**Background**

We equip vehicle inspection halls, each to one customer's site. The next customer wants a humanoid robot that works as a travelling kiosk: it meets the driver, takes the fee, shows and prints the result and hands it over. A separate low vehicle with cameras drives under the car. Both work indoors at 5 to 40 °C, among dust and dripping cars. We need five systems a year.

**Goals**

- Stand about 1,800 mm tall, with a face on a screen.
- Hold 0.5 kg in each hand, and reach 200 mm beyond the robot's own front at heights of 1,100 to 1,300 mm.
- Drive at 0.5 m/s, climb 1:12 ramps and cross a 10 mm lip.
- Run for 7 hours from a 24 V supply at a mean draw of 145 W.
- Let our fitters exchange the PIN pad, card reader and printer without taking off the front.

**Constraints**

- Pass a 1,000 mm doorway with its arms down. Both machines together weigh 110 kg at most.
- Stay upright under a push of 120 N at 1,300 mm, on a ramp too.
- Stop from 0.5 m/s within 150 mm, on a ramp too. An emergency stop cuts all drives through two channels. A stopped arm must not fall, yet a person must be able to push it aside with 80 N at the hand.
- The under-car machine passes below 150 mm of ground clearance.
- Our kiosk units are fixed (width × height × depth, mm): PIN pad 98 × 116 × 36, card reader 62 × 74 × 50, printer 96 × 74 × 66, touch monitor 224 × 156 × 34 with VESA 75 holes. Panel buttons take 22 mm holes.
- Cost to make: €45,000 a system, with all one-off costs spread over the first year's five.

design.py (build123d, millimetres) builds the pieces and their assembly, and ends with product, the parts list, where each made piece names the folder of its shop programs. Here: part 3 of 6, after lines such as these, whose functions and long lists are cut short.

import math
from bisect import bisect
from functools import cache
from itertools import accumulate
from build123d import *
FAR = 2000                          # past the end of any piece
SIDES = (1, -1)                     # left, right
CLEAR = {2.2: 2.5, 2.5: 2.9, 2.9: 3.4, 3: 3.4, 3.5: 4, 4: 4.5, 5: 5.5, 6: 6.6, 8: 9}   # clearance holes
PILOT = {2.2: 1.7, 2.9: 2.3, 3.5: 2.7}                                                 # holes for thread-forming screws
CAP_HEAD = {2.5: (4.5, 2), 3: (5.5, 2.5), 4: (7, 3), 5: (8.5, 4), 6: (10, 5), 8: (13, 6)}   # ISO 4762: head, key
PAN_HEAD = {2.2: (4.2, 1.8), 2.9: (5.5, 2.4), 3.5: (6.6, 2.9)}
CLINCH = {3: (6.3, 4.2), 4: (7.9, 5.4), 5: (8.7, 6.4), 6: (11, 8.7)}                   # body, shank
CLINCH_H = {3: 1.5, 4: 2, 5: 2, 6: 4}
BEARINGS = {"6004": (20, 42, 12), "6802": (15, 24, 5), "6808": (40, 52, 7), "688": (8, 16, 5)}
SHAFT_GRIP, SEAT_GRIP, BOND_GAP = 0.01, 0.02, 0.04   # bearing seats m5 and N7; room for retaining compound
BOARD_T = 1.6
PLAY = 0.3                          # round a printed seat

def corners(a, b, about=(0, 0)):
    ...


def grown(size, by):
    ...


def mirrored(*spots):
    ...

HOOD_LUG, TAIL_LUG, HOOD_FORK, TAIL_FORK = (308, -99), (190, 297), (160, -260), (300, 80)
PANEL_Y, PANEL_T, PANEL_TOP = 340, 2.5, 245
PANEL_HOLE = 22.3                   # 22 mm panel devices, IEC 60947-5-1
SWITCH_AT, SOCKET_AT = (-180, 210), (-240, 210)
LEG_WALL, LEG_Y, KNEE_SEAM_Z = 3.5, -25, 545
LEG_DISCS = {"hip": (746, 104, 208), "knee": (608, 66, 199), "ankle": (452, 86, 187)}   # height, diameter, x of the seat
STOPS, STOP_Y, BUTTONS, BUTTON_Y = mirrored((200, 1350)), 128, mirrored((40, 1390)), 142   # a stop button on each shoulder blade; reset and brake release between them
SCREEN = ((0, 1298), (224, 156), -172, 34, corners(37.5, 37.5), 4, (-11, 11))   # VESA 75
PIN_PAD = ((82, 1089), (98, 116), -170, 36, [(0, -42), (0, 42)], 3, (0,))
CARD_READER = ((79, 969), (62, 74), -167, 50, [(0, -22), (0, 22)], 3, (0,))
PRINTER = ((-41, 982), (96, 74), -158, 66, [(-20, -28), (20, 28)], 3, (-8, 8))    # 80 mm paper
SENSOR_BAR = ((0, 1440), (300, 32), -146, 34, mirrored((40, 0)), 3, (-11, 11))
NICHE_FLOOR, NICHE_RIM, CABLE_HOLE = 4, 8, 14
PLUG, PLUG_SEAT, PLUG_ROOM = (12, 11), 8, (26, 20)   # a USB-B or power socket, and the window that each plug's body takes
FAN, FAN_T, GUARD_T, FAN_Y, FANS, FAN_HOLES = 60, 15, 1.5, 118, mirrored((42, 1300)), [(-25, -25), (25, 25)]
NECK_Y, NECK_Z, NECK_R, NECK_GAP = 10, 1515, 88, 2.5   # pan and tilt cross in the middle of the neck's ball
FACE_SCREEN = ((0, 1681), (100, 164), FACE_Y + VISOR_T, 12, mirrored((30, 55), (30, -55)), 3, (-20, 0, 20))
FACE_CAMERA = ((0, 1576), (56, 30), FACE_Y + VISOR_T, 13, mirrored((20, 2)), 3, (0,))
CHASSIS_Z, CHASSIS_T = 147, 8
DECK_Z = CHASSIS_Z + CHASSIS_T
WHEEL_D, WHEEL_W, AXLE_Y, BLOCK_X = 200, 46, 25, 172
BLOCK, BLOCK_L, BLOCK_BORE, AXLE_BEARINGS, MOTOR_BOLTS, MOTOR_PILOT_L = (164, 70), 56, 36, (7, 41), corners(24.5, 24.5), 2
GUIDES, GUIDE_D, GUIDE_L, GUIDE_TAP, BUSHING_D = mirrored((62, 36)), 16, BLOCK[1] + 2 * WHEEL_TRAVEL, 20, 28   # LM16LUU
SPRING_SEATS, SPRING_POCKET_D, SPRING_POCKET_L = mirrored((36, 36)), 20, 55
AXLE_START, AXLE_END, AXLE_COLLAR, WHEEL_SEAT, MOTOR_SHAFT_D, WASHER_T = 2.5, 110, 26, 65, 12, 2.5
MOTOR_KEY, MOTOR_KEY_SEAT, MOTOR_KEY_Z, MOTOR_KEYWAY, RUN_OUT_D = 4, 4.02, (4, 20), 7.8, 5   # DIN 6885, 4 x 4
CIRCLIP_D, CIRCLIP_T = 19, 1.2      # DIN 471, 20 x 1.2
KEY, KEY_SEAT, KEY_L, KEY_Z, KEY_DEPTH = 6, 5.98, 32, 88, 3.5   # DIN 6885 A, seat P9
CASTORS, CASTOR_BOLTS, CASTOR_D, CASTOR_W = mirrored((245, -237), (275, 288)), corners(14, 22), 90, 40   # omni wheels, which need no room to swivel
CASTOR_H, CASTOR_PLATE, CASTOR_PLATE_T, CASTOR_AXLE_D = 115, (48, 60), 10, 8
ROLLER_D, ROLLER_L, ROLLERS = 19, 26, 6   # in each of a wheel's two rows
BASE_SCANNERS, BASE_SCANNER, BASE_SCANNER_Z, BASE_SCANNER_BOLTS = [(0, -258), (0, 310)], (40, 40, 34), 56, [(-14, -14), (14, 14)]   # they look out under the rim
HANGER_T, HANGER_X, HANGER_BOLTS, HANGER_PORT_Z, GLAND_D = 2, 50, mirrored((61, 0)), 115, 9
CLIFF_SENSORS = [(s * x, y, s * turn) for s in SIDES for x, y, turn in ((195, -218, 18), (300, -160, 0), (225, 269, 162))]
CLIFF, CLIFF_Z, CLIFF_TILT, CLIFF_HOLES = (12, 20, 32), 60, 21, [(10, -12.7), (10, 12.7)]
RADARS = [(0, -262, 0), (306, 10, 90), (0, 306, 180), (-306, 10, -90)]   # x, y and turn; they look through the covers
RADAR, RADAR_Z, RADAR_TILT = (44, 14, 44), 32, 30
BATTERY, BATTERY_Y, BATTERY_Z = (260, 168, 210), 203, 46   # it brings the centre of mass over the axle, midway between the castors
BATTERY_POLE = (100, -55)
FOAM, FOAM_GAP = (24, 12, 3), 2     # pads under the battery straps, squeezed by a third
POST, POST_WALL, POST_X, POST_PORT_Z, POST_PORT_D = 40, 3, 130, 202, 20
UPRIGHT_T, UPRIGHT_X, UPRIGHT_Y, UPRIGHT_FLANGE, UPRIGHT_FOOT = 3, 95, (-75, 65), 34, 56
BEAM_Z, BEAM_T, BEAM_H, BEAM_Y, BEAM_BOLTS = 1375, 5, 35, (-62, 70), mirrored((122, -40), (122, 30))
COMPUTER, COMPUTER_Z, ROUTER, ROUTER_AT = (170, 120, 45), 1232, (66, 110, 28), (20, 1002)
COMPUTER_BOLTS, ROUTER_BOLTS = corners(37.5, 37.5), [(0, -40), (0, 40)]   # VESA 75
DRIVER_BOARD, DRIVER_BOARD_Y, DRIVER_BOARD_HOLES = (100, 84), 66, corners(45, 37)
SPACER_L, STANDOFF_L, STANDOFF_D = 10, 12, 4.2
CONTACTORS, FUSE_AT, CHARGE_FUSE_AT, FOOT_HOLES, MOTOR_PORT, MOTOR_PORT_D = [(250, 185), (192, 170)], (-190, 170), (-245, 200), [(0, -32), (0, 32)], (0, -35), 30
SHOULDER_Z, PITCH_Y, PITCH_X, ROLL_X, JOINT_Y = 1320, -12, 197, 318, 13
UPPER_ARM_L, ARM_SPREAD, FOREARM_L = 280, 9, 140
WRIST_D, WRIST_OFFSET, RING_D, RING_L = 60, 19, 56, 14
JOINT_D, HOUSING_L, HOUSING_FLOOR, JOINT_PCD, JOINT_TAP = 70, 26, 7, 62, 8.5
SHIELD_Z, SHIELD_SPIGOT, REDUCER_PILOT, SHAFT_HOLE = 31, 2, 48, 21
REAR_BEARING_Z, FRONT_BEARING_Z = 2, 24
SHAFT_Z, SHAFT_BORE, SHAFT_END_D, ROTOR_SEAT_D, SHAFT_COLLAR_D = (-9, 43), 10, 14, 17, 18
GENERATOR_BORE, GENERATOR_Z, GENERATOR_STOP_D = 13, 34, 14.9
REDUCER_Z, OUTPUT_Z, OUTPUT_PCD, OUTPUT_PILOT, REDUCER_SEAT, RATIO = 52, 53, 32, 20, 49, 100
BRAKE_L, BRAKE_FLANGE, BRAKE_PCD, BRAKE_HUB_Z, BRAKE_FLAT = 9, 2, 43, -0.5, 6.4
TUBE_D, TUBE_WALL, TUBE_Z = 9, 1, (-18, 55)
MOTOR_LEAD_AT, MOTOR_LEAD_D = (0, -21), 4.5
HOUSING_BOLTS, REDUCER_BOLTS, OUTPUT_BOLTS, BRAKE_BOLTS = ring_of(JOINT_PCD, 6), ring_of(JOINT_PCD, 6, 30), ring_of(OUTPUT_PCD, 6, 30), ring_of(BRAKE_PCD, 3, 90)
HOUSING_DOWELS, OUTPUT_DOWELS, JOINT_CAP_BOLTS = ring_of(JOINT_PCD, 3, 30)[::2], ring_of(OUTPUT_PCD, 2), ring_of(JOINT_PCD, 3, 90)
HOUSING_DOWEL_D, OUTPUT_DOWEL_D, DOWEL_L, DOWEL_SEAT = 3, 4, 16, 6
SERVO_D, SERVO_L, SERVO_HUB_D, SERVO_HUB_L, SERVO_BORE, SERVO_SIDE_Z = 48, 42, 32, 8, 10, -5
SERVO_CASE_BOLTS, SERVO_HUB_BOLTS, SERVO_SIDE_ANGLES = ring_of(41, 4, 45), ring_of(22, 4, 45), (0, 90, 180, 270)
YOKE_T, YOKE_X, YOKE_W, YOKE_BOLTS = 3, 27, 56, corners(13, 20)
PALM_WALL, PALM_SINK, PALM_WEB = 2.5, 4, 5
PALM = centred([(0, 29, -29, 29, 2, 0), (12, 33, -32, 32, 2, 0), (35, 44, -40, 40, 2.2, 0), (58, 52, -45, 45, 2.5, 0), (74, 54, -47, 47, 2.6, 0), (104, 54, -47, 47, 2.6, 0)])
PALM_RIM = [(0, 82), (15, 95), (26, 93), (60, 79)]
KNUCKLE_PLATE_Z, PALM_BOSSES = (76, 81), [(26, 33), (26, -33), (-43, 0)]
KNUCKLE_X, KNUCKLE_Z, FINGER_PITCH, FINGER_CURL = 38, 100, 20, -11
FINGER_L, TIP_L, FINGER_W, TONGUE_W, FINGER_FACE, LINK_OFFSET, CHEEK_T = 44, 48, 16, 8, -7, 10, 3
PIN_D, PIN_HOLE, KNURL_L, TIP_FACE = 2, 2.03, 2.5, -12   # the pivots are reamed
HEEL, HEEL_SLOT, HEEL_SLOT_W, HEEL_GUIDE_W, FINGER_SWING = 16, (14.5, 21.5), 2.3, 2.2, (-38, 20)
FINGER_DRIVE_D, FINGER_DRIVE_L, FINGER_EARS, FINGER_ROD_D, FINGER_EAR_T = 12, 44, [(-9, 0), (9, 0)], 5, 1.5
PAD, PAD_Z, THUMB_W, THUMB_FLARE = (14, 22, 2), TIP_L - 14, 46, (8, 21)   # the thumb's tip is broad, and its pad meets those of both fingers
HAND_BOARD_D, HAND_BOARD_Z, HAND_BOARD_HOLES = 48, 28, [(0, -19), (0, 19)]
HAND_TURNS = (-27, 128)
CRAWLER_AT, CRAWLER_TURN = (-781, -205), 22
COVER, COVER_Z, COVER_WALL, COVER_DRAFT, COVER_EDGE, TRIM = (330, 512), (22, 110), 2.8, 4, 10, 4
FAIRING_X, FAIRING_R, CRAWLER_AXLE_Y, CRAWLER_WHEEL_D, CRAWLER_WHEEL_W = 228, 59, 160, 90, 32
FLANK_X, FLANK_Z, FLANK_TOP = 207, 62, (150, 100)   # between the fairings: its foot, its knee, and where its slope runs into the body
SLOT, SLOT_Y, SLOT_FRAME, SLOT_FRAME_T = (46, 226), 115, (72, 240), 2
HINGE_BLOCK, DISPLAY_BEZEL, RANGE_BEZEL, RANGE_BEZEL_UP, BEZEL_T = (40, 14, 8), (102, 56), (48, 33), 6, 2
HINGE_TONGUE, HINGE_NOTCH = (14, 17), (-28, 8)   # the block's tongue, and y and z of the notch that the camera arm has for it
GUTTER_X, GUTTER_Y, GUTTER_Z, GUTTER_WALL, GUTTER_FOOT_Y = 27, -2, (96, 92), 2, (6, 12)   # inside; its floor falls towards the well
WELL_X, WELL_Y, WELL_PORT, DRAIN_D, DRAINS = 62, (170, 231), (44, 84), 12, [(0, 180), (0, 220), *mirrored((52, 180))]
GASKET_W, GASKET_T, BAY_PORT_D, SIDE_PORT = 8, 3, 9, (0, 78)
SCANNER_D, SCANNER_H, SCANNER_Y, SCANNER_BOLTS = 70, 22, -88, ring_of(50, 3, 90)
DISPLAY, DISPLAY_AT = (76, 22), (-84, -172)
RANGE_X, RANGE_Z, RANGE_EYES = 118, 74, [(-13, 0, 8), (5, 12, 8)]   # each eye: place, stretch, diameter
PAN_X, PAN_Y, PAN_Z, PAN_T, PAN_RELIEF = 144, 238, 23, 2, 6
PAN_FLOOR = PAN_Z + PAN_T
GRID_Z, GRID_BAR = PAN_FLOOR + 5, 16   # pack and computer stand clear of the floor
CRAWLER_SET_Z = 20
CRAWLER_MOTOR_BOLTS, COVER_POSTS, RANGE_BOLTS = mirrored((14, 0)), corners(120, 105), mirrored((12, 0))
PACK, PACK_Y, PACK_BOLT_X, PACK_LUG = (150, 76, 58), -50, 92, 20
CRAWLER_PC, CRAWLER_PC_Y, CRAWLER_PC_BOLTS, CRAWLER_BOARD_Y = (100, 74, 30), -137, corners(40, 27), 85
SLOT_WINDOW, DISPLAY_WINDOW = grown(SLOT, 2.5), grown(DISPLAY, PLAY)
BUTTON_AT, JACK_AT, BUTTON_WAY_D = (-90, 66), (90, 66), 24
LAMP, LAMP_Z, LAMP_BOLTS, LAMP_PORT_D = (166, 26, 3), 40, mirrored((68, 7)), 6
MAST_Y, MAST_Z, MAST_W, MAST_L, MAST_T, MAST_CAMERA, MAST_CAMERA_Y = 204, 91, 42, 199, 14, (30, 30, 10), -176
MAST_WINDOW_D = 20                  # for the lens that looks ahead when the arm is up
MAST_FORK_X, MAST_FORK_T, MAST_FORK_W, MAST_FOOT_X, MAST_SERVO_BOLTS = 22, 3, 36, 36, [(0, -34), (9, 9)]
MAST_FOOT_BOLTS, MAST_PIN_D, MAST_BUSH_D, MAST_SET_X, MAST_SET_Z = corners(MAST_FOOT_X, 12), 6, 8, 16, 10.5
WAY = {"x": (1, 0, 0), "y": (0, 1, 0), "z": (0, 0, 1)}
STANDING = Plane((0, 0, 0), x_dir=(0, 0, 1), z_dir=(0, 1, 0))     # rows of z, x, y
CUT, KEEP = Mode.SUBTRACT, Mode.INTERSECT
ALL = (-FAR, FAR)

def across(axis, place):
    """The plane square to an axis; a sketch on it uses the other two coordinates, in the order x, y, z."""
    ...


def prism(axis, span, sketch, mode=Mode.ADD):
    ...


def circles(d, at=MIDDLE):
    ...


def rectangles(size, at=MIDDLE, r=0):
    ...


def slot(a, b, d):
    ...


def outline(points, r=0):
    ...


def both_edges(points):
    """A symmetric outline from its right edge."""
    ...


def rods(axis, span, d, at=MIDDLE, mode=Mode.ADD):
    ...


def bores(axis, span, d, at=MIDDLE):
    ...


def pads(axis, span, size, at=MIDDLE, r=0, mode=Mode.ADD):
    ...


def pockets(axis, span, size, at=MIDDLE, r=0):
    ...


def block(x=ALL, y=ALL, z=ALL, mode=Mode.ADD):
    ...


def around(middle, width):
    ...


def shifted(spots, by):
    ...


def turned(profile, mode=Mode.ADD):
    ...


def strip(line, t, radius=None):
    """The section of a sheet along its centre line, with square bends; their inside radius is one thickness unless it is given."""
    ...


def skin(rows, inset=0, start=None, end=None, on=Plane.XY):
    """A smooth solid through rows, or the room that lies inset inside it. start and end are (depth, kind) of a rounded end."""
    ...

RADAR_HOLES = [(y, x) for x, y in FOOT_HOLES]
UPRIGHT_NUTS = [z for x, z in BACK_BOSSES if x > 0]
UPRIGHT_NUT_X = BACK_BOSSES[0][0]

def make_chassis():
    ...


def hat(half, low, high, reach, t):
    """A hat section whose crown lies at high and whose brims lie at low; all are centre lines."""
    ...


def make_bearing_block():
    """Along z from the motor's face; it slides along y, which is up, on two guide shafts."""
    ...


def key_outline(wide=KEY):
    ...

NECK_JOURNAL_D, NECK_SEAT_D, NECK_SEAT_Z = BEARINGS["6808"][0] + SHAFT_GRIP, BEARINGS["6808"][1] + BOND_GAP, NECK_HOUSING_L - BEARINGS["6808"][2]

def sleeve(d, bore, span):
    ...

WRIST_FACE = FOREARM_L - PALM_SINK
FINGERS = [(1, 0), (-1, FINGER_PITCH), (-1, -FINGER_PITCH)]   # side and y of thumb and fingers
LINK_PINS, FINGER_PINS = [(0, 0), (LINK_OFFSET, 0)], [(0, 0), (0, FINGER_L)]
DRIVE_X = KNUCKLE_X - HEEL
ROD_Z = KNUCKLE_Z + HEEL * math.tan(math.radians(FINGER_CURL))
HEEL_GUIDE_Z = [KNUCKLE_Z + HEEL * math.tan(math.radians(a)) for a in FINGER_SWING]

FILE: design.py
FINGER_DRIVE_SCREWS = [p for s, y in FINGERS for p in shifted(FINGER_EARS, (s * DRIVE_X, y))]


def make_palm():
    with BuildPart() as cavity:
        add(skin(PALM, PALM_WALL, on=STANDING))
        block(z=(-FAR, PALM_SINK + PALM_WEB), mode=CUT)
        bores("z", (0, KNUCKLE_PLATE_Z[0]), 12, PALM_BOSSES)
    with BuildPart() as palm:
        add(skin(PALM, on=STANDING))
        add(cavity.part, mode=CUT)
        prism("y", ALL, outline(both_edges([*PALM_RIM, (PALM_RIM[-1][0], 120)])), CUT)
        bores("z", (-1, PALM_SINK), SERVO_HUB_D + PLAY)
        bores("z", (0, PALM_SINK + PALM_WEB + 1), SERVO_BORE)
        bores("z", (0, PALM_SINK + PALM_WEB + 1), CLEAR[3], SERVO_HUB_BOLTS)
        bores("z", (KNUCKLE_PLATE_Z[0] - 10, FAR), PILOT[2.9], PALM_BOSSES)
    return palm.part


def make_knuckle_plate():
    top, bottom = KNUCKLE_PLATE_Z
    inner = FINGER_W / 2 + PLAY
    with BuildPart() as plate:
        add(skin(PALM, PALM_WALL + 0.5, on=STANDING))
        block(z=KNUCKLE_PLATE_Z, mode=KEEP)
        prism("x", around(0, 18), outline(both_edges([(42, bottom - 1), (40, KNUCKLE_Z + 4)]), 0))   # the keel between thumb and fingers
        for s, y in FINGERS:
            cheek = outline([(s * x, z) for x, z in ((DRIVE_X - 5, bottom - 3), (KNUCKLE_X + 1, bottom - 3), (KNUCKLE_X + 1, bottom + 7), (KNUCKLE_X + LINK_OFFSET + 5, KNUCKLE_Z - 7),
                                                   (KNUCKLE_X + LINK_OFFSET + 5, KNUCKLE_Z + 5), (KNUCKLE_X - 6, KNUCKLE_Z + 5), (DRIVE_X + 4, KNUCKLE_Z + 10), (DRIVE_X - 5, KNUCKLE_Z + 10))], 2)
            for t in SIDES:
                prism("y", around(y + t * (inner + CHEEK_T / 2), CHEEK_T), cheek)
        for s in SIDES:   # the heel pins run in these slots, which take the side force off the servos' rods
            prism("y", ALL, slot(*((s * DRIVE_X, z) for z in HEEL_GUIDE_Z), HEEL_GUIDE_W), CUT)
        rods("z", (HAND_BOARD_Z + BOARD_T, top), 7, HAND_BOARD_HOLES)
        bores("y", ALL, PIN_D, mirrored((KNUCKLE_X, KNUCKLE_Z), (KNUCKLE_X + LINK_OFFSET, KNUCKLE_Z)))
        bores("z", (0, bottom), FINGER_ROD_D + 2.5, [(s * DRIVE_X, y) for s, y in FINGERS])
        bores("z", (0, bottom), PILOT[2.2], FINGER_DRIVE_SCREWS)
        bores("z", (0, bottom), CLEAR[2.9], PALM_BOSSES)
        bores("z", (0, HAND_BOARD_Z + 9), PILOT[2.2], HAND_BOARD_HOLES)
    return plate.part


def finger_bar(d, flesh=None):
    """A link from knuckle to middle joint, with a tongue at its far end."""
    prism("y", around(0, FINGER_W), slot((0, 0), (0, FINGER_L), d))
    if flesh:
        prism("y", around(0, FINGER_W), flesh)
    for t in SIDES:
        block(y=around(t * (TONGUE_W / 2 + 5), 10), z=(FINGER_L - 11, FAR), mode=CUT)
    bores("y", ALL, PIN_HOLE, FINGER_PINS)


def make_finger():
    """Along z from the knuckle; x points out of the hand."""
    with BuildPart() as finger:
        prism("y", around(0, FINGER_W), slot((0, 0), (-HEEL_SLOT[1], 0), 6.4))
        finger_bar(8.4, outline([(0, 0), (FINGER_FACE, 2), (FINGER_FACE, FINGER_L - 11), (0, FINGER_L - 4)]))
        block(x=(-FAR, -9.5), y=around(0, FINGER_ROD_D + 0.8), z=(-10, 4), mode=CUT)
        prism("y", ALL, slot((-HEEL_SLOT[0], 0), (-HEEL_SLOT[1], 0), HEEL_SLOT_W), CUT)
    return finger.part


def make_finger_link():
    with BuildPart() as link:
        finger_bar(6)
    return link.part


def tip_link(wide):
    """The last link, with a fork for the tongues of finger and link."""
    prism("y", around(0, wide), outline([(FINGER_FACE, -4.2), (LINK_OFFSET + 4, -4.2), (LINK_OFFSET + 4, 6), (1, 20), (-5.5, TIP_L), (TIP_FACE, TIP_L), (TIP_FACE, 20),
                                         (FINGER_FACE, 10)], 2.5))
    block(y=around(0, TONGUE_W + 2 * PLAY), z=(-FAR, 5.5), mode=CUT)
    bores("y", ALL, PIN_D, LINK_PINS)


def make_fingertip():
    with BuildPart() as tip:
        tip_link(FINGER_W)
    return tip.part


def make_thumb_tip():
    with BuildPart() as tip:
        tip_link(THUMB_W + 2)
        prism("x", ALL, outline(both_edges([(FINGER_W / 2, -10), (FINGER_W / 2, THUMB_FLARE[0]), (THUMB_W / 2, THUMB_FLARE[1]), (THUMB_W / 2, TIP_L + 1)]), 5), KEEP)
    return tip.part


def grip_pad(wide):
    with BuildPart() as pad:
        pads("z", (0, PAD[2]), (wide, PAD[1]), r=3)
    return pad.part


def make_finger_pad():
    return grip_pad(PAD[0])


def make_thumb_pad():
    return grip_pad(THUMB_W - 2)


# ---------------------------------------------------------------- crawler

CRAWLER_AXLE_Z = CRAWLER_WHEEL_D / 2
CEILING_Z = COVER_Z[1] - COVER_WALL
RIM_Z = CEILING_Z - FOAM_GAP        # pan and gutter squeeze the gasket by a third
RANGE_HOLES = [(s * RANGE_X + x, stretch, d) for s in SIDES for x, stretch, d in RANGE_EYES]
PAN_MOTORS = [(s * CRAWLER_AXLE_Y, CRAWLER_AXLE_Z) for s in SIDES]
CRAWLER_SPACERS = shifted(DRIVER_BOARD_HOLES, (0, CRAWLER_BOARD_Y))
LEAN = math.tan(math.radians(COVER_DRAFT))
LAMP_SEATS = [Plane((s * (FLANK_X - LEAN * (LAMP_Z - COVER_Z[0])), 0, LAMP_Z), x_dir=(0, s, 0), z_dir=(s, 0, LEAN)) for s in SIDES]
RANGE_SEATS = [Plane((s * RANGE_X, LEAN * (RANGE_Z - COVER_Z[0] + TRIM) - COVER[1] / 2, RANGE_Z), x_dir=(1, 0, 0), z_dir=(0, -1, LEAN)) for s in SIDES]

def cover_form(inset):
    """The crawler's cover as a solid: a drafted body with four wheel fairings, and sloping flanks between them."""
    low, high = COVER_Z[0] - TRIM, COVER_Z[1] - inset
    lean = lambda rise: rise * LEAN
    with BuildPart() as fairings:
        r, a = FAIRING_R - inset, math.radians(COVER_DRAFT)
        shoulder = (r * math.cos(a), CRAWLER_AXLE_Z + r * math.sin(a))
        foot = (shoulder[0] + lean(shoulder[1] - low), low)
        with BuildSketch(Plane.YZ):
            with BuildLine():
                ThreePointArc(shoulder, (0, CRAWLER_AXLE_Z + r), (-shoulder[0], shoulder[1]))
                Polyline((-shoulder[0], shoulder[1]), (-foot[0], low), foot, shoulder)
            make_face()
        extrude(amount=FAIRING_X + 5, both=True)
        prism("y", ALL, outline(both_edges([(FAIRING_X - inset, low), (FAIRING_X - inset - lean(100), low + 100)])), KEEP)
        fillet([e for e in fairings.edges() if abs(e.center().X) > PAN_X and e.center().Z > low + 1], COVER_EDGE - 2 - inset)
    with BuildSketch() as flanks:
        add(outline(both_edges([(FLANK_X + lean(COVER_Z[0]), 0), (FLANK_X - lean(FLANK_Z - COVER_Z[0]), FLANK_Z), FLANK_TOP]), COVER_EDGE))
        if inset:
            offset(amount=-inset)
        add(rectangles((FAR, 2 * low)), mode=CUT)
    with BuildPart() as form:
        with BuildSketch(Plane.XY.offset(low)):
            RectangleRounded(*grown(COVER, -inset), 2 * COVER_EDGE - inset)
        extrude(amount=high - low, taper=COVER_DRAFT)
        fillet(form.edges().group_by(Axis.Z)[-1], COVER_EDGE - inset)
        with Locations(*((0, s * CRAWLER_AXLE_Y) for s in SIDES)):
            add(fairings.part)
        prism("y", around(0, 2 * CRAWLER_AXLE_Y), flanks.sketch)
    return form.part


def eye(x, stretch, d, z=RANGE_Z):
    return slot((x - stretch / 2, z), (x + stretch / 2, z), d) if stretch else circles(d, [(x, z)])


def make_crawler_cover():
    with BuildPart() as cover:
        add(cover_form(0))
        add(cover_form(COVER_WALL), mode=CUT)
        block(z=(0, COVER_Z[0]), mode=CUT)
        top = (CEILING_Z - 1, FAR)
        pockets("z", top, SLOT_WINDOW, [(0, SLOT_Y)], 6)
        pockets("z", top, DISPLAY_WINDOW, [DISPLAY_AT], 2.5)
        bores("z", top, CLEAR[3], shifted(SCANNER_BOLTS, (0, SCANNER_Y)))
        bores("z", top, CABLE_HOLE, [(0, SCANNER_Y)])
        for hole in RANGE_HOLES:
            prism("y", (-FAR, -PAN_Y), eye(*hole), CUT)
        bores("y", (PAN_Y, FAR), BUTTON_WAY_D, [BUTTON_AT, JACK_AT])
        for seat in LAMP_SEATS:
            extrude(seat * (circles(CLEAR[3], LAMP_BOLTS) + circles(LAMP_PORT_D)), amount=2 * COVER_WALL, both=True, mode=CUT)
    return cover.part


def make_display_bezel():
    with BuildPart() as bezel:
        pads("z", (0, BEZEL_T), DISPLAY_BEZEL, r=4)
        chamfer(bezel.edges().group_by(Axis.Z)[-1], 1)
        pockets("z", ALL, DISPLAY, r=2.5)
    return bezel.part


def make_range_bezel():
    with BuildPart() as bezel:
        pads("z", (0, BEZEL_T), RANGE_BEZEL, [(0, RANGE_BEZEL_UP)], 3)
        chamfer(bezel.edges().group_by(Axis.Z)[-1], 1)
        for hole in RANGE_EYES:
            prism("z", ALL, eye(*hole, 0), CUT)
    return bezel.part


def make_slot_frame():
    with BuildPart() as frame:
        pads("z", (0, SLOT_FRAME_T), SLOT_FRAME, r=8)
        chamfer(frame.edges().group_by(Axis.Z)[-1], 1.2)
        pads("z", (0, HINGE_BLOCK[2]), HINGE_BLOCK[:2], [(0, (SLOT[1] + HINGE_BLOCK[1]) / 2 + 1)], 3)
        fillet(frame.edges().group_by(Axis.Z)[-1], 2)
        pads("z", (-COVER_WALL, 0), grown(SLOT, 2), r=5.5)
        pockets("z", ALL, SLOT, r=3)
        root = SLOT[1] / 2 + 3
        prism("x", around(0, HINGE_TONGUE[0]), outline([(root, 0), (root, HINGE_BLOCK[2] - 2), (root - HINGE_TONGUE[1], SLOT_FRAME_T), (root - HINGE_TONGUE[1], 0)]))
    return frame.part


def gutter_outline(by):
    """The wet room under the slot and round the camera arm's hinge, grown all round."""
    trough, well, (front, back) = GUTTER_X + by, WELL_X + by, WELL_Y
    return outline(both_edges([(trough, GUTTER_Y - by), (trough, front - by), (well, front - by), (well, back + by)]), 2)


def make_gutter():
    """Walls the whole slot off from the bay: a trough that runs into a well, which is bonded to the pan all round its drains."""
    def under_trough(drop, end):
        high, low = (z - drop for z in GUTTER_Z)
        return outline([(-FAR, 0), (end, 0), (end, low), (GUTTER_Y, high), (-FAR, high)])

    with BuildPart() as room:
        prism("z", (PAN_FLOOR, RIM_Z), gutter_outline(0))
        prism("x", ALL, under_trough(0, WELL_Y[0]), CUT)
    with BuildPart() as gutter:
        prism("z", (PAN_FLOOR, RIM_Z), gutter_outline(GUTTER_WALL))
        prism("x", ALL, under_trough(GUTTER_WALL, WELL_Y[0] - GUTTER_WALL), CUT)
        block(around(0, 24), GUTTER_FOOT_Y, (PAN_FLOOR, GUTTER_Z[0]))
        add(room.part, mode=CUT)
        bores("y", around(WELL_Y[0], 10), BAY_PORT_D, [WELL_PORT])
    return gutter.part


def make_bay_gasket():
    """Under the cover, on the rims of pan and gutter."""
    span, rim = (0, GASKET_T), (2 * PAN_X - PAN_T, 2 * PAN_Y - 2 * PAN_T)
    with BuildPart() as gasket:
        pads("z", span, grown(rim, GASKET_W / 2), r=GASKET_W)
        pockets("z", span, grown(rim, -GASKET_W / 2), r=2)
        prism("z", span, gutter_outline(GASKET_W - 1))
        prism("z", span, gutter_outline(-1), CUT)
    return gasket.part


def make_bay_grid():
    """Under pack and computer; the computer's screws hold it."""
    span, (front, back) = (PAN_FLOOR, GRID_Z), (CRAWLER_PC_Y - CRAWLER_PC[1] / 2, PACK_Y)
    with BuildPart() as grid:
        pads("z", span, PACK[:2], [(0, PACK_Y)], 4)
        pads("z", span, (CRAWLER_PC[0], back - front), [(0, (front + back) / 2)], 4)
        for size, y in ((PACK, PACK_Y), (CRAWLER_PC, CRAWLER_PC_Y)):
            pockets("z", span, grown(size, -GRID_BAR), [(0, y)], 4)
        bores("z", span, CLEAR[4], shifted(CRAWLER_PC_BOLTS, (0, CRAWLER_PC_Y)))
    return grid.part


def make_cover_post():
    with BuildPart() as post:
        turned([(0, CEILING_Z), (0, PAN_FLOOR + 10), (5, PAN_FLOOR + 10), (5, PAN_FLOOR), (12, PAN_FLOOR), (14, CEILING_Z - 10), (28, CEILING_Z - 3), (28, CEILING_Z)])
    return post.part


def pan_channel(axis, half_long, half_wide):
    """The floor with one pair of walls; the bend reliefs and the corners are filled with sealant."""
    floor, wall = PAN_Z + PAN_T / 2, half_wide - PAN_T / 2
    with BuildPart() as channel:
        prism(axis, around(0, 2 * (half_long - PAN_T - PLAY)), strip([(-wall, RIM_Z), (-wall, floor), (wall, floor), (wall, RIM_Z)], PAN_T))
        for s in SIDES:
            block(**{axis: around(s * half_long, 2 * PAN_RELIEF)}, z=(0, PAN_Z + PAN_RELIEF), mode=CUT)
    return channel.part


def make_crawler_pan():
    with BuildPart() as pan:
        add(pan_channel("y", PAN_Y, PAN_X))
        add(pan_channel("x", PAN_X, PAN_Y))
        bores("x", ALL, 12.3, PAN_MOTORS)
        bores("x", ALL, CLEAR[3], [p for motor in PAN_MOTORS for p in shifted(CRAWLER_MOTOR_BOLTS, motor)])
        bores("y", (-FAR, 0), CLEAR[3], [p for s in SIDES for p in shifted(RANGE_BOLTS, (s * RANGE_X, RANGE_Z - 14))])
        bores("y", (-FAR, 0), 8, mirrored((RANGE_X, RANGE_Z)))
        bores("x", ALL, BAY_PORT_D, [SIDE_PORT])
        bores("y", (0, FAR), PANEL_HOLE, [BUTTON_AT, JACK_AT])
        floor_span = (0, PAN_FLOOR)
        bores("z", floor_span, CLEAR[4], COVER_POSTS + shifted(CRAWLER_PC_BOLTS, (0, CRAWLER_PC_Y)))
        bores("z", floor_span, CLINCH[4][1], mirrored((PACK_BOLT_X, PACK_Y)) + shifted(MAST_FOOT_BOLTS, (0, MAST_Y)))
        bores("z", floor_span, STANDOFF_D, CRAWLER_SPACERS)
        bores("z", floor_span, DRAIN_D, DRAINS)
    return pan.part


def make_pack_strap():
    top, lugs = GRID_Z + PACK[2] + FOAM_GAP + PAN_T / 2, around(PACK_Y, PACK[1] + 2 * FOAM_GAP + PAN_T)
    with BuildPart() as strap:
        prism("y", around(PACK_Y, 30), hat(PACK[0] / 2 + FOAM_GAP + PAN_T / 2, PAN_FLOOR + PAN_T / 2, top, PACK_BOLT_X + 8, PAN_T))
        prism("x", around(0, 24), strip([(lugs[0], top - PACK_LUG), (lugs[0], top), (lugs[1], top), (lugs[1], top - PACK_LUG)], PAN_T))
        bores("z", ALL, CLEAR[4], mirrored((PACK_BOLT_X, PACK_Y)))
    return strap.part


def make_mast_bracket():
    """About the camera arm's axis; one carries the servo, the other the bush."""
    cheek, low = MAST_FORK_X + MAST_FORK_T / 2, PAN_FLOOR - MAST_Z + MAST_FORK_T / 2
    with BuildPart() as bracket:
        prism("y", around(0, MAST_FORK_W), strip([(MAST_FOOT_X + 8, low), (cheek, low), (cheek, 14)], MAST_FORK_T))
        fillet(bracket.edges().filter_by(Axis.X).group_by(Axis.Z)[-1], 4)
        bores("x", ALL, MAST_BUSH_D)
        bores("x", ALL, 2.5, MAST_SERVO_BOLTS)
        bores("z", ALL, CLEAR[4], [p for p in MAST_FOOT_BOLTS if p[0] > 0])
    return bracket.part


MAST_TOP = COVER_Z[1] + SLOT_FRAME_T - MAST_Z


def make_camera_arm():
    """About its axis; it lies in the slot, towards -y."""
    with BuildPart() as arm:
        pads("z", (MAST_TOP - MAST_T, MAST_TOP), (MAST_W, MAST_L + 6), [(0, 3 - MAST_L / 2)], 3)
        prism("x", around(0, MAST_W), slot((0, 0), (-4, MAST_TOP - 11), 20))
        pockets("z", (MAST_TOP - MAST_CAMERA[2], FAR), grown(MAST_CAMERA[:2], PLAY), [(0, MAST_CAMERA_Y)], 2)
        block(around(0, 10), (MAST_CAMERA_Y - 5, -18), (0, MAST_TOP - MAST_T + 7), CUT)   # cable channel
        block(around(0, HINGE_TONGUE[0] + 2), (HINGE_NOTCH[0], FAR), (HINGE_NOTCH[1], FAR), CUT)
        bores("z", ALL, MAST_WINDOW_D, [(0, MAST_CAMERA_Y)])
        with BuildSketch(across("x", MAST_W / 2)):
            Circle(MAST_PIN_D / 2 + 0.1)
            with Locations((0, 3.6)):
                Rectangle(6, 2, mode=CUT)   # the flat of the servo's shaft
        extrude(amount=-11, mode=CUT)
        bores("z", (0, FAR), CLEAR[3], [(MAST_SET_X, 0)])   # set screw in its insert
        bores("z", (MAST_SET_Z - 6, FAR), 4, [(MAST_SET_X, 0)])
        bores("x", (-FAR, 12 - MAST_W / 2), MAST_PIN_D + 0.2)
    return arm.part


# ---------------------------------------------------------------- bought parts

def hexagon(across_flats):
    with BuildSketch() as sketch:
        RegularPolygon(across_flats / 2, 6, major_radius=False)
    return sketch.sketch


@cache
def cap_screw(d, length):
    head_d, key = CAP_HEAD[d]
    with BuildPart() as screw:
        turned([(0, -length), (d, -length, 0.1 * d), (d, 0), (head_d, 0), (head_d, d, 0.1 * d), (0, d)])
        prism("z", (0.45 * d, d), hexagon(key), CUT)
    return screw.part


@cache
def button_screw(d, length):
    with BuildPart() as screw:
        turned([(0, -length), (d, -length, 0.1 * d), (d, 0), (1.9 * d, 0), (1.9 * d, 0.1 * d), (1.55 * d, 0.35 * d), (0.85 * d, 0.55 * d), (0, 0.55 * d)])
        prism("z", (0.2 * d, d), hexagon(0.625 * d), CUT)
    return screw.part


def countersunk_screw(d, length):
    with BuildPart() as screw:
        turned([(0, -length), (d, -length, 0.1 * d), (d, -0.62 * d), (2.24 * d, 0), (0, 0)])
        prism("z", (-0.45 * d, 0), hexagon(2), CUT)
    return screw.part


@cache
def tapping_screw(d, length):
    head_d, high = PAN_HEAD[d]
    with BuildPart() as screw:
        turned([(0, -length), (0.2 * d, -length), (d, 0.8 * d - length), (d, 0), (head_d, 0), (head_d, high, 0.4 * high), (0, high)])
        pockets("z", (high / 2, high), (0.5 * head_d, 0.6))
        pockets("z", (high / 2, high), (0.6, 0.5 * head_d))
    return screw.part


def set_screw(d, length):
    with BuildPart() as screw:
        turned([(0, -length), (d, -length, 0.6), (d, 0), (0, 0)])
        prism("z", (-1.6, 0), hexagon(d / 2), CUT)
    return screw.part


@cache
def dowel(d, length):
    with BuildPart() as pin:
        turned([(0, 0), (d, 0, 0.1 * d), (d, length, 0.1 * d), (0, length)])
    return pin.part


@cache
def knurled_pin(length):
    """A hinge pin for plastics, knurled at the end that goes in last."""
    with BuildPart() as pin:   # the knurl is 2.3 over its crests, and is drawn as it has sunk into the hole
        turned([(0, 0), (PIN_D - 0.02, 0, 0.2), (PIN_D - 0.02, length - KNURL_L), (PIN_D + 0.04, length - KNURL_L), (PIN_D + 0.04, length), (0, length)])
    return pin.part


@cache
def grommet(hole, grip):
    with BuildPart() as ring:
        turned([(hole - 3, -1.5, 0.5), (1.25 * hole, -1.5), (1.25 * hole, 0), (hole, 0), (hole, grip), (1.25 * hole, grip), (1.25 * hole, grip + 1.5), (hole - 3, grip + 1.5, 0.5)])
    return ring.part


@cache
def insert(d, length):
    return sleeve(d + 1, d, (-length, 0))


@cache
def clinch_nut(d):
    body_d, shank = CLINCH[d]
    with BuildPart() as nut:
        turned([(d, -0.9), (shank, -0.9), (shank, 0), (body_d, 0), (body_d, CLINCH_H[d]), (d, CLINCH_H[d])])
    return nut.part


@cache
def spacer(d, length, stud):
    """A hexagon spacer with a stud below and a tapped hole above."""
    with BuildPart() as part:
        prism("z", (0, length), hexagon(d + 2))
        rods("z", (-stud, 0), d)
        bores("z", (length - 6, length), d)
    return part.part


@cache
def bearing(name):
    """Inner and outer ring."""
    bore, d, wide = BEARINGS[name]
    race = bore + 0.32 * (d - bore)
    with BuildPart() as outer:
        turned([(race + 0.2, 0.3), (bore + 0.7 * (d - bore), 0.3), (bore + 0.7 * (d - bore), 0), (d, 0), (d, wide), (bore + 0.7 * (d - bore), wide),
                (bore + 0.7 * (d - bore), wide - 0.3), (race + 0.2, wide - 0.3)])
    return sleeve(race, bore, (0, wide)), outer.part


def d_shaft(d, span, flat_from, flat):
    rods("z", span, d)
    block(y=(-FAR, -flat), z=(flat_from, span[1]), mode=CUT)


def wheel_motor():
    """Planetary gearmotor with brake and encoder: case and shaft."""
    with BuildPart() as case:
        turned([(0, -165), (46, -165, 2), (46, -140), (54, -140), (54, -66), (52, -66), (52, -8), (41.96, -8), (41.96, MOTOR_PILOT_L), (12.2, MOTOR_PILOT_L), (12.2, -20), (0, -20)])
        pads("z", (-8, 0), (60, 60), r=4)
        bores("z", (-20, MOTOR_PILOT_L), 12.2)
        bores("z", (-8, 0), CLEAR[5], MOTOR_BOLTS)
    with BuildPart() as shaft:
        rods("z", (-19.8, 31), MOTOR_SHAFT_D)
        block((0, MOTOR_SHAFT_D / 2 + 1.5), around(0, MOTOR_KEY), MOTOR_KEY_Z)
    return case.part, shaft.part


def tyre(d, rim, span, shoulder):
    with BuildPart() as ring:
        turned([(rim, span[0]), (d, span[0], shoulder), (d, span[1], shoulder), (rim, span[1])])
    return ring.part


def drive_wheel():
    """Hub and tyre."""
    a, b, rim = WHEEL_SEAT, WHEEL_SEAT + WHEEL_W, 156
    with BuildPart() as hub:
        turned([(20, a, 0.5), (44, a), (48, a + 19), (140, a + 19), (146, a), (rim, a), (rim, b), (146, b), (140, b - 19), (48, b - 19), (44, b), (20, b)])
        block(around(0, KEY + 0.04), (KEY_DEPTH - 10 - KEY - 0.3, 0), mode=CUT)
    return hub.part, tyre(WHEEL_D, rim, (a, b), 7)


def wheel_key():
    with BuildPart() as key:
        prism("y", (KEY_DEPTH - 10 - KEY, KEY_DEPTH - 10), key_outline())
    return key.part


def circlip():
    with BuildPart() as ring:
        add(sleeve(24.2, CIRCLIP_D, (0, CIRCLIP_T)))
        block(around(0, 3), (0, FAR), mode=CUT)
    return ring.part


def guide_shaft():
    with BuildPart() as shaft:
        turned([(0, GUIDE_TAP), (8, GUIDE_TAP), (8, 0), (GUIDE_D, 0, 0.5), (GUIDE_D, GUIDE_L, 0.5), (8, GUIDE_L), (8, GUIDE_L - GUIDE_TAP), (0, GUIDE_L - GUIDE_TAP)])
    return shaft.part


def base_scanner():
    """It hangs under z = 0."""
    with BuildPart() as unit:
        pads("z", (-14, 0), BASE_SCANNER[:2], r=4)
        turned([(0, -BASE_SCANNER[2]), (36, -BASE_SCANNER[2], 2), (36, 0), (GLAND_D, 0), (GLAND_D, 6), (0, 6)])
        bores("z", (-8, 0), 3, BASE_SCANNER_BOLTS)
    return unit.part


def cliff_sensor():
    """Its window lies at y = 0 and looks towards -y."""
    with BuildPart() as unit:
        pads("x", around(0, CLIFF[0]), CLIFF[1:], [(CLIFF[1] / 2, 0)], 2)
        pockets("y", (0, 0.5), (8, 16), r=2)
        bores("x", ALL, 3, CLIFF_HOLES)
    return unit.part


def radar():
    """On its foot; it looks towards -y and upward."""
    with BuildPart() as unit:
        prism("z", (0, 4), slot(*RADAR_HOLES, 18))
        pads("z", (0, RADAR_Z), (RADAR[0] - 10, 12))
        with Locations(Location((0, 0, RADAR_Z), (-RADAR_TILT, 0, 0))):
            Box(*RADAR)
        bores("z", (0, 4), CLEAR[4], RADAR_HOLES)
    return unit.part


def castor():
    """Rigid fork, about the wheel's place on the floor, and omni wheel, about its axle."""
    axle, rim, orbit = [(0, CASTOR_D / 2)], CASTOR_D / 2, (CASTOR_D - ROLLER_D) / 2
    crown = CASTOR_H - CASTOR_PLATE_T
    with BuildPart() as fork:
        prism("x", around(0, CASTOR_PLATE[0]), outline(both_edges([(CASTOR_PLATE[1] / 2 - 1, CASTOR_H - 1), (12, rim - 10)]), 6))
        block(x=around(0, CASTOR_W + 1), mode=CUT)
        pads("z", (crown, CASTOR_H), CASTOR_PLATE)
        rods("x", around(0, CASTOR_PLATE[0]), CASTOR_AXLE_D, axle)
        bores("z", (crown, CASTOR_H), 6, CASTOR_BOLTS)
    with BuildPart() as roller:
        with BuildSketch():
            Circle(rim)
            add(rectangles((ROLLER_D, ROLLER_L), [(rim, 0)]), mode=KEEP)
        revolve(axis=Axis((orbit, 0, 0), (0, 1, 0)))
    with BuildPart() as wheel:   # the rollers turn on pins of their own, and are drawn as one with the hub
        turned([(CASTOR_AXLE_D + 0.1, -CASTOR_W / 2), (2 * orbit - 6, -CASTOR_W / 2, 1), (2 * orbit - 6, CASTOR_W / 2, 1), (CASTOR_AXLE_D + 0.1, CASTOR_W / 2)])
        for row, first in ((-CASTOR_W / 4, 0), (CASTOR_W / 4, 180 / ROLLERS)):
            with Locations((0, 0, row)), PolarLocations(0, ROLLERS, first):
                add(roller.part)
    return fork.part, wheel.part


def box_unit(size, holes=(), d=4, r=3):
    """A unit that stands on z = 0, with tapped holes in its underside."""
    with BuildPart() as unit:
        pads("z", (0, size[2]), size[:2], r=r)
        if holes:
            bores("z", (0, 8), d, holes)
    return unit.part


def battery():
    with BuildPart() as pack:
        pads("z", (0, BATTERY[2]), BATTERY[:2], r=6)
        chamfer(pack.edges().group_by(Axis.Z)[0] + pack.edges().group_by(Axis.Z)[-1], 2)
        rods("z", (BATTERY[2], BATTERY[2] + 8), 16, mirrored(BATTERY_POLE))
    return pack.part


def crawler_battery():
    with BuildPart() as pack:
        pads("z", (0, PACK[2]), PACK[:2])
        fillet(pack.edges(), 3)
    return pack.part


def computer():
    with BuildPart() as unit:
        add(box_unit(COMPUTER, COMPUTER_BOLTS))
        pockets("z", (COMPUTER[2] - 8, FAR), (5, FAR), [(10 * k, 0) for k in range(-7, 8)])
    return unit.part


def footed_unit(d, high):
    """A round unit on a foot with two screw holes."""
    with BuildPart() as unit:
        prism("z", (0, 4), slot(*FOOT_HOLES, 18))
        rods("z", (0, high), d)
        rods("z", (high, high + 8), 8, mirrored((10, 0)))
        bores("z", (0, 4), CLEAR[4], FOOT_HOLES)
    return unit.part


def footed_box(size):
    with BuildPart() as unit:
        prism("z", (0, 4), slot(*FOOT_HOLES, 18))
        add(box_unit(size))
        bores("z", (0, 4), CLEAR[4], FOOT_HOLES)
    return unit.part


def panel_device(head_shape):
    """A device for a 22 mm hole, with the panel's face at z = 0."""
    with BuildPart() as device:
        turned([(0, -38), (19, -38), (19, -14), (22, -14), (22, 0), *head_shape])
    return device.part


def plain_nut(d, across_flats, high=4, start=-4):
    with BuildPart() as nut:
        prism("z", (start, start + high), hexagon(across_flats))
        bores("z", ALL, d)
    return nut.part


def kiosk_unit(unit, face=None):
    """Body and face of a unit for a niche, with its front at y = 0. face: middle and size of what is let into the front."""
    _, size, _, depth, screws, screw, sockets = unit
    with BuildPart() as case:
        pads("y", (0, depth), size, r=2)
        bores("y", (depth - 8, depth), screw, screws)
        pockets("y", (depth - PLUG_SEAT, depth), PLUG, [(x, 0) for x in sockets])
        if face:
            pockets("y", (0, 2), face[1], [face[0]])
    with BuildPart() as front:
        pads("y", (0, 2), *((face[1], [face[0]]) if face else ((1, 1),)))
    return case.part, front.part


def pin_pad():
    case, display = kiosk_unit(PIN_PAD, ((0, 35), (64, 36)))
    with BuildPart() as pad:
        add(case)
        pads("y", (-2, 0), (13, 11), [(17 * (i - 1.5), 3 - 16 * k) for i in range(4) for k in range(4)], 2)
        pads("y", (-7, 0), (8, PIN_PAD[1][1] - 4), mirrored((PIN_PAD[1][0] / 2 - 4, 0)))
    return pad.part, display


def card_reader():
    with BuildPart() as reader:
        add(kiosk_unit(CARD_READER)[0])
        pads("y", (-6, 0), (16, 66), r=4)
        pockets("y", (-6, 40), (1.5, 55))   # ISO 7810 ID-1 card
        pockets("y", (-6, -1), (FAR, 20))
    return reader.part


def printer():
    case, lid = kiosk_unit(PRINTER, ((0, -1), (83, 60)))
    with BuildPart() as body:
        add(case)
        pockets("y", (0, 12), (82, 1.5), [(0, 31)])
    return body.part, lid


def lens_unit(unit, d):
    with BuildPart() as body:
        add(kiosk_unit(unit)[0])
        bores("y", (0, 4), d)
    with BuildPart() as lens:
        rods("y", (-1.5, 4), d)
        chamfer(lens.edges().group_by(Axis.Y)[0], 1)
    return body.part, lens.part


def fan():
    with BuildPart() as unit:
        pads("z", (0, FAN_T), (FAN, FAN), r=4)
        bores("z", ALL, FAN - 3)
        rods("z", (0, FAN_T - 2), 26)
        with PolarLocations(20, 7):
            Box(19, 2, FAN_T - 3, align=(Align.CENTER, Align.CENTER, Align.MIN))
        bores("z", ALL, CLEAR[3.5], mirrored((25, 25), (25, -25)))
    return unit.part


def fan_guard():
    with BuildPart() as guard:
        pads("z", (FAN_T, FAN_T + GUARD_T), (FAN, FAN), r=4)
        bores("z", ALL, FAN - 3)
        for d in (22, 34, 46):
            add(sleeve(d + GUARD_T, d - GUARD_T, (FAN_T, FAN_T + GUARD_T)))
        for size in ((FAN - 2, GUARD_T), (GUARD_T, FAN - 2)):
            pads("z", (FAN_T, FAN_T + GUARD_T), size)
        bores("z", ALL, CLEAR[3.5], mirrored(*FAN_HOLES))
    return guard.part


def reducer():
    """Strain wave unit: circular spline with the outer ring, flexspline with the output ring, wave generator."""
    with BuildPart() as case:
        turned([(REDUCER_PILOT, SHIELD_Z), (JOINT_D, SHIELD_Z), (JOINT_D, REDUCER_Z, 0.5), (46, REDUCER_Z), (46, SHIELD_Z + 1.8), (REDUCER_PILOT, SHIELD_Z + 1.8)])
        bores("z", ALL, CLEAR[3], REDUCER_BOLTS)
        bores("z", (REDUCER_SEAT, FAR), 6, REDUCER_BOLTS)
    with BuildPart() as output:
        turned([(42, SHIELD_Z + 2.5), (45.9, SHIELD_Z + 2.5), (45.9, OUTPUT_Z), (OUTPUT_PILOT, OUTPUT_Z), (OUTPUT_PILOT, TUBE_Z[1], 0.5), (TUBE_D + 0.05, TUBE_Z[1]),
                (TUBE_D + 0.05, SHAFT_Z[1] + 1.5), (42, SHAFT_Z[1] + 1.5)])
        bores("z", ALL, 4, OUTPUT_BOLTS)
        bores("z", (OUTPUT_Z - DOWEL_SEAT, FAR), OUTPUT_DOWEL_D, OUTPUT_DOWELS)
    return case.part, output.part, sleeve(41.8, GENERATOR_BORE, (GENERATOR_Z, SHAFT_Z[1]))


def brake():
    """Magnet body with armature and springs, and the friction disc on its hub."""
    with BuildPart() as magnet:
        turned([(19, -BRAKE_L), (36, -BRAKE_L), (36, -BRAKE_FLANGE), (49, -BRAKE_FLANGE), (49, 0), (19, 0), (19, -1.5), (30.4, -1.5), (30.4, -3.7), (19, -3.7)])
        bores("z", ALL, CLEAR[2.5], BRAKE_BOLTS)
        bores("z", ALL, 5, [MOTOR_LEAD_AT])
    with BuildPart() as disc:
        turned([(SHAFT_END_D, -8), (18.6, -8), (18.6, -3.6), (30, -3.6), (30, -1.6), (18.6, -1.6), (18.6, BRAKE_HUB_Z), (SHAFT_END_D, BRAKE_HUB_Z)])
        block(around(0, 8), (-SHAFT_END_D / 2 - 1, -BRAKE_FLAT - BOND_GAP), (-8, BRAKE_HUB_Z))
    return magnet.part, disc.part


def servo():
    """Hollow servo actuator: case and output, with the case's face at z = 0."""
    with BuildPart() as case:
        turned([(13.2, -SERVO_L), (SERVO_D, -SERVO_L, 0.5), (SERVO_D, 0, 0.5), (SERVO_HUB_D + 0.2, 0), (SERVO_HUB_D + 0.2, -4), (13.2, -4)])
        bores("z", (-9, 0), 3, SERVO_CASE_BOLTS)
        with Locations(*(Plane((0, 0, SERVO_SIDE_Z), z_dir=(math.cos(a), math.sin(a), 0)).offset(SERVO_D / 2) for a in map(math.radians, SERVO_SIDE_ANGLES))):
            Hole(1.5, 7.3)
    with BuildPart() as output:
        turned([(SERVO_BORE, -SERVO_L + 1), (13, -SERVO_L + 1), (13, -3.9), (SERVO_HUB_D, -3.9), (SERVO_HUB_D, SERVO_HUB_L, 0.4), (SERVO_BORE, SERVO_HUB_L)])
        bores("z", (SERVO_HUB_L - 9, FAR), 3, SERVO_HUB_BOLTS)
    return case.part, output.part


def finger_drive():
    """Micro linear servo: case under z = 0, and rod with its eye."""
    eye_z = ROD_Z - KNUCKLE_PLATE_Z[0]
    with BuildPart() as case:
        rods("z", (-FINGER_DRIVE_L, 0), FINGER_DRIVE_D)
        prism("z", (-FINGER_EAR_T, 0), slot(*FINGER_EARS, 5.4))
        bores("z", (-26, 0), FINGER_ROD_D + 0.1)
        bores("z", ALL, CLEAR[2.2], FINGER_EARS)
    with BuildPart() as rod:
        rods("z", (-16, eye_z + 2.6), FINGER_ROD_D)
        bores("y", ALL, PIN_D, [(0, eye_z)])
    return case.part, rod.part


def crawler_motor():
    with BuildPart() as case:
        turned([(0, -72), (33, -72, 1), (33, -26), (35, -26), (35, 0), (12, 0), (12, 3), (6.1, 3), (6.1, -10), (0, -10)])
        bores("z", (-6, 0), 3, CRAWLER_MOTOR_BOLTS)
    with BuildPart() as shaft:
        d_shaft(6, (-9.9, 36), 14, 2.5)
    return case.part, shaft.part


def crawler_wheel():
    """Hub and tyre."""
    a, b, rim = 26, 26 + CRAWLER_WHEEL_W, 70
    with BuildPart() as hub:
        turned([(6.02, 14), (18, 14), (18, a + 14), (62, a + 14), (66, a), (rim, a), (rim, b), (66, b), (62, b - 14), (6.02, b - 14)])
        bores("y", (-FAR, 0), 4, [(0, CRAWLER_SET_Z)])
    return hub.part, tyre(CRAWLER_WHEEL_D, rim, (a, b), 4)


def mast_servo():
    """Along x from the fork's outer face: case and shaft."""
    with BuildPart() as case:
        pads("x", (0, 3), (26, 54), [(1, -12)], 3)
        pads("x", (3, 32), (13, 36), [(-1, -10)], 2)
        bores("x", (0, 10), 6.1)
        bores("x", ALL, CLEAR[2.5], MAST_SERVO_BOLTS)
    with BuildPart() as shaft:
        rods("x", (-13, 9.9), 6)
        block(x=(-13, -2), z=(2.5, FAR), mode=CUT)
    return case.part, shaft.part


def mast_bush():
    with BuildPart() as bush:
        turned([(MAST_PIN_D + 0.05, -0.8), (12, -0.8), (12, 0), (MAST_BUSH_D, 0), (MAST_BUSH_D, 3.2, 0.3), (MAST_PIN_D + 0.05, 3.2)])
    return bush.part


def lamp():
    with BuildPart() as unit:
        add(box_unit(LAMP))
        bores("z", ALL, CLEAR[3], LAMP_BOLTS)
    return unit.part


def scanner():
    with BuildPart() as unit:
        turned([(0, 0), (SCANNER_D + 4, 0), (SCANNER_D + 4, 5, 1), (SCANNER_D - 3, 7), (SCANNER_D - 5, SCANNER_H, 2), (0, SCANNER_H)])
        bores("z", (0, 8), 3, SCANNER_BOLTS)
    return unit.part


def crawler_display():
    with BuildPart() as unit:
        pads("z", (-7, 0), grown(DISPLAY, 7))
        pads("z", (0, COVER_WALL), DISPLAY, r=2.5)
    return unit.part


def range_sensor():
    with BuildPart() as unit:
        pads("y", (-7, 0), (38, 32), [(0, -6)], 2)
        bores("y", (-5.5, 0), 3, shifted(RANGE_BOLTS, (0, -14)))
    return unit.part


def arm_camera():
    with BuildPart() as unit:
        pads("z", (0, MAST_CAMERA[2]), MAST_CAMERA[:2], r=2)
        bores("z", (MAST_CAMERA[2] - 1, FAR), 12)
        rods("z", (-3, 0), 12)
        bores("z", (MAST_CAMERA[2] - 0.5, FAR), 4, corners(10, 10))
    return unit.part


# ---------------------------------------------------------------- places

HOME = Location()
UP, DOWN, AHEAD, BEHIND = (0, 0, 1), (0, 0, -1), (0, -1, 0), (0, 1, 0)


def at(point, way=UP, x=None):
    return Location(Plane(point, x_dir=x, z_dir=way))


def spots(axis, level, points, sign=1, frames=(HOME,)):
    """Places on a face square to the axis, in each frame, with their z along the axis or against it."""
    return [frame * at(across(axis, level).from_local_coords(p), Vector(WAY[axis]) * sign) for frame in frames for p in points]


def inside(frames, *offsets):
    return [frame * offset for frame in frames for offset in offsets]

def each(piece, places):
    return [place * piece for place in places]


def in_niche(unit):
    (x, z), _, front, *_ = unit
    return Location((x, front, z))


def niche_screws(*units):
    return [p for middle, _, front, depth, screws, *_ in units for p in spots("y", front + depth + NICHE_FLOOR, shifted(screws, middle))]


WHEEL_UNITS = [at((s * BLOCK_X, AXLE_Y, WHEEL_D / 2), (s, 0, 0), (0, s, 0)) for s in SIDES]
CASTOR_PLACES = [Location((x, y, 0)) for x, y in CASTORS]
POSTS = [Location((s * POST_X, LEG_Y, 0), (0, 0, 90 - 90 * s)) for s in SIDES]
HOOD_ANGLES, TAIL_ANGLES = [[Location((*p, DECK_Z), (0, 0, turn)) for p in mirrored(lug)] for lug, turn in ((HOOD_LUG, 0), (TAIL_LUG, 180))]
PANEL = spots("y", PANEL_Y, [SWITCH_AT, SOCKET_AT])
BACK_PANEL = spots("y", STOP_Y, STOPS) + spots("y", BUTTON_Y, BUTTONS)
HANGERS = spots("z", 0, BASE_SCANNERS)
CLIFF_BRACKETS = [Location((x, y, 0), (0, 0, turn)) for x, y, turn in CLIFF_SENSORS]
CLIFF_PLACES = inside(CLIFF_BRACKETS, Location((0, 0, CLIFF_Z), (CLIFF_TILT, 0, 0)))
RADAR_PLACES = [Location((x, y, DECK_Z), (0, 0, turn)) for x, y, turn in RADARS]
WHEEL_SPRINGS = spots("y", BLOCK[1] / 2 - SPRING_POCKET_L, SPRING_SEATS, frames=WHEEL_UNITS)
ON_PLATE = lambda x, z, lift=0: at((x, UPRIGHT_Y[0] + lift, z), BEHIND, (-1, 0, 0))
FAN_PLACES = [at((x, FAN_Y, z), AHEAD, (1, 0, 0)) for x, z in FANS]
NECK = Location((0, NECK_Y, NECK_Z))

HANGING = [Vector(s * math.sin(math.radians(ARM_SPREAD)), 0, -math.cos(math.radians(ARM_SPREAD))) for s in SIDES]
ROLL_AT = [Vector(s * ROLL_X, JOINT_Y, SHOULDER_Z) for s in SIDES]
ELBOW_AT = [p + way * UPPER_ARM_L for p, way in zip(ROLL_AT, HANGING)]
PITCH_JOINTS = [at((s * PITCH_X, PITCH_Y, SHOULDER_Z), (s, 0, 0), (0, s, 0)) for s in SIDES]
ROLL_JOINTS = [at(p, AHEAD, (-s, 0, 0)) for s, p in zip(SIDES, ROLL_AT)]
ELBOW_JOINTS = [at(p, AHEAD, DOWN) for p in ELBOW_AT]
JOINTS = PITCH_JOINTS + ROLL_JOINTS + ELBOW_JOINTS   # the housings
OUTPUTS = PITCH_JOINTS + [at(p, AHEAD, way) for p, way in zip(ROLL_AT + ELBOW_AT, HANGING * 2)]
UPPER_ARMS = inside(OUTPUTS[2:4], Pos(Z=OUTPUT_Z))
WRISTS = inside(ELBOW_JOINTS, at((WRIST_FACE, 0, WRIST_OFFSET), (1, 0, 0), (0, 1, 0)))
HANDS = [at((wrist * Pos(Z=PALM_SINK)).position, DOWN, (math.cos(math.radians(a)), math.sin(math.radians(a)), 0)) for wrist, a in zip(WRISTS, HAND_TURNS)]
PAN_SERVO = Location((0, NECK_Y, BEAM_Z))
TILT_SERVO = NECK * at((YOKE_X, 0, 0), (1, 0, 0), BEHIND)
TILT_STUB_PLACE = NECK * at((-YOKE_X - YOKE_T, 0, 0), (-1, 0, 0))

KNUCKLES = inside(HANDS, *(Location((s * KNUCKLE_X, y, KNUCKLE_Z), (0, 0, 90 - 90 * s)) for s, y in FINGERS))
CURLED = inside(KNUCKLES, Rot(Y=FINGER_CURL))
TIPS = inside(CURLED, Pos(Z=FINGER_L) * Rot(Y=-FINGER_CURL))
THUMB_TIPS, FINGERTIPS = TIPS[::3], [tip for f, tip in enumerate(TIPS) if f % 3]
ON_TIP = at((TIP_FACE, 0, PAD_Z), (-1, 0, 0), BEHIND)
FINGER_DRIVES = inside(KNUCKLES, Pos(-HEEL, 0, KNUCKLE_PLATE_Z[0] - KNUCKLE_Z))
HEEL_PIN_AT = (-HEEL, ROD_Z - KNUCKLE_Z)
KNUCKLE_PIN_L = 22


def pin_places(length, frames):
    """Both pins of each finger, pressed in from the outside of the hand."""
    return [p for frame, sign in zip(frames, (1, -1, 1) * 2) for p in spots("y", -sign * length / 2, LINK_PINS, sign, [frame])]


CRAWLER = Location((*CRAWLER_AT, 0), (0, 0, CRAWLER_TURN))
CRAWLER_DRIVES = [CRAWLER * at((s * (PAN_X - PAN_T), y, z), (s, 0, 0), (0, s, 0)) for s in SIDES for y, z in PAN_MOTORS]
PACK_PLACE = CRAWLER * Pos(0, PACK_Y, GRID_Z)
PACK_PADS = [at((s * x, s * y, z), (s * nx, s * ny, nz), along) * Pos(Z=FOAM_GAP - FOAM[2]) for (x, y, z), (nx, ny, nz), along in (
    ((50, 0, PACK[2]), UP, (1, 0, 0)), ((PACK[0] / 2, 0, PACK[2] - 10), (1, 0, 0), BEHIND), ((0, PACK[1] / 2, PACK[2] - 10), BEHIND, (1, 0, 0))) for s in SIDES]
MAST = CRAWLER * Pos(0, MAST_Y, MAST_Z)
CRAWLER_PANEL = spots("y", PAN_Y, [BUTTON_AT, JACK_AT], frames=[CRAWLER])
LAMPS = [CRAWLER * Location(seat) for seat in LAMP_SEATS]
ON_CRAWLER = dict(frames=[CRAWLER])
BAY_PORTS = [p for s in SIDES for p in spots("x", s * PAN_X, [SIDE_PORT], -s, **ON_CRAWLER)] + spots("y", WELL_Y[0], [WELL_PORT], -1, **ON_CRAWLER)

if __name__ == "__main__":
    wheel_motor_case, wheel_motor_shaft = wheel_motor()
    drive_hub, drive_tyre = drive_wheel()
    crawler_hub, crawler_tyre = crawler_wheel()
    castor_fork, castor_wheel = castor()
    reducer_case, reducer_output, wave_generator = reducer()
    brake_magnet, brake_disc = brake()
    servo_case, servo_output = servo()
    finger_drive_case, finger_drive_rod = finger_drive()
    crawler_motor_case, crawler_motor_shaft = crawler_motor()
    mast_servo_case, mast_servo_shaft = mast_servo()
    screen_case, screen_panel = kiosk_unit(SCREEN, ((0, -4), (217, 136)))
    face_case, face_panel = kiosk_unit(FACE_SCREEN, ((0, 0), (90, 156)))
    pin_pad_case, pin_pad_display = pin_pad()
    printer_case, printer_lid = printer()
    bar_case, bar_lens = lens_unit(SENSOR_BAR, 9)
    camera_case, camera_lens = lens_unit(FACE_CAMERA, 26)
    axle_bearings = inside(WHEEL_UNITS, *(Pos(Z=z) for z in AXLE_BEARINGS))
    washer = sleeve(30, 8.4, (0, WASHER_T))
    rotor_bearings = inside(JOINTS, Pos(Z=REAR_BEARING_Z), Pos(Z=FRONT_BEARING_Z))
    pan_bearing = Location((0, NECK_Y, BEAM_Z + BEAM_T + NECK_SEAT_Z))
    tilt_bearing = TILT_STUB_PLACE * Pos(Z=SERVO_HUB_L - YOKE_T)
    upright_nuts = [(s * UPRIGHT_NUT_X, z) for s in SIDES for z in UPRIGHT_NUTS]
    leg_discs = {name: [at((s * x, LEG_Y, z), (s, 0, 0)) for s in SIDES] for name, (z, _, x) in LEG_DISCS.items()}
    capped = ROLL_JOINTS + ELBOW_JOINTS
    standoff = sleeve(STANDOFF_D, 3, (0, STANDOFF_L))

    assembly = Compound(children=[
        Location((0, 0, CHASSIS_Z)) * make_chassis(),  # Chassis-1
        Location((*MOTOR_PORT, CHASSIS_Z)) * grommet(MOTOR_PORT_D, CHASSIS_T),  # Chassis grommet-1
        *each(make_bearing_block(), WHEEL_UNITS),  # Bearing block
        *each(sleeve(BUSHING_D, GUIDE_D + 0.04, around(0, BLOCK[1])), spots("y", 0, GUIDES, frames=WHEEL_UNITS)),  # Guide bushing
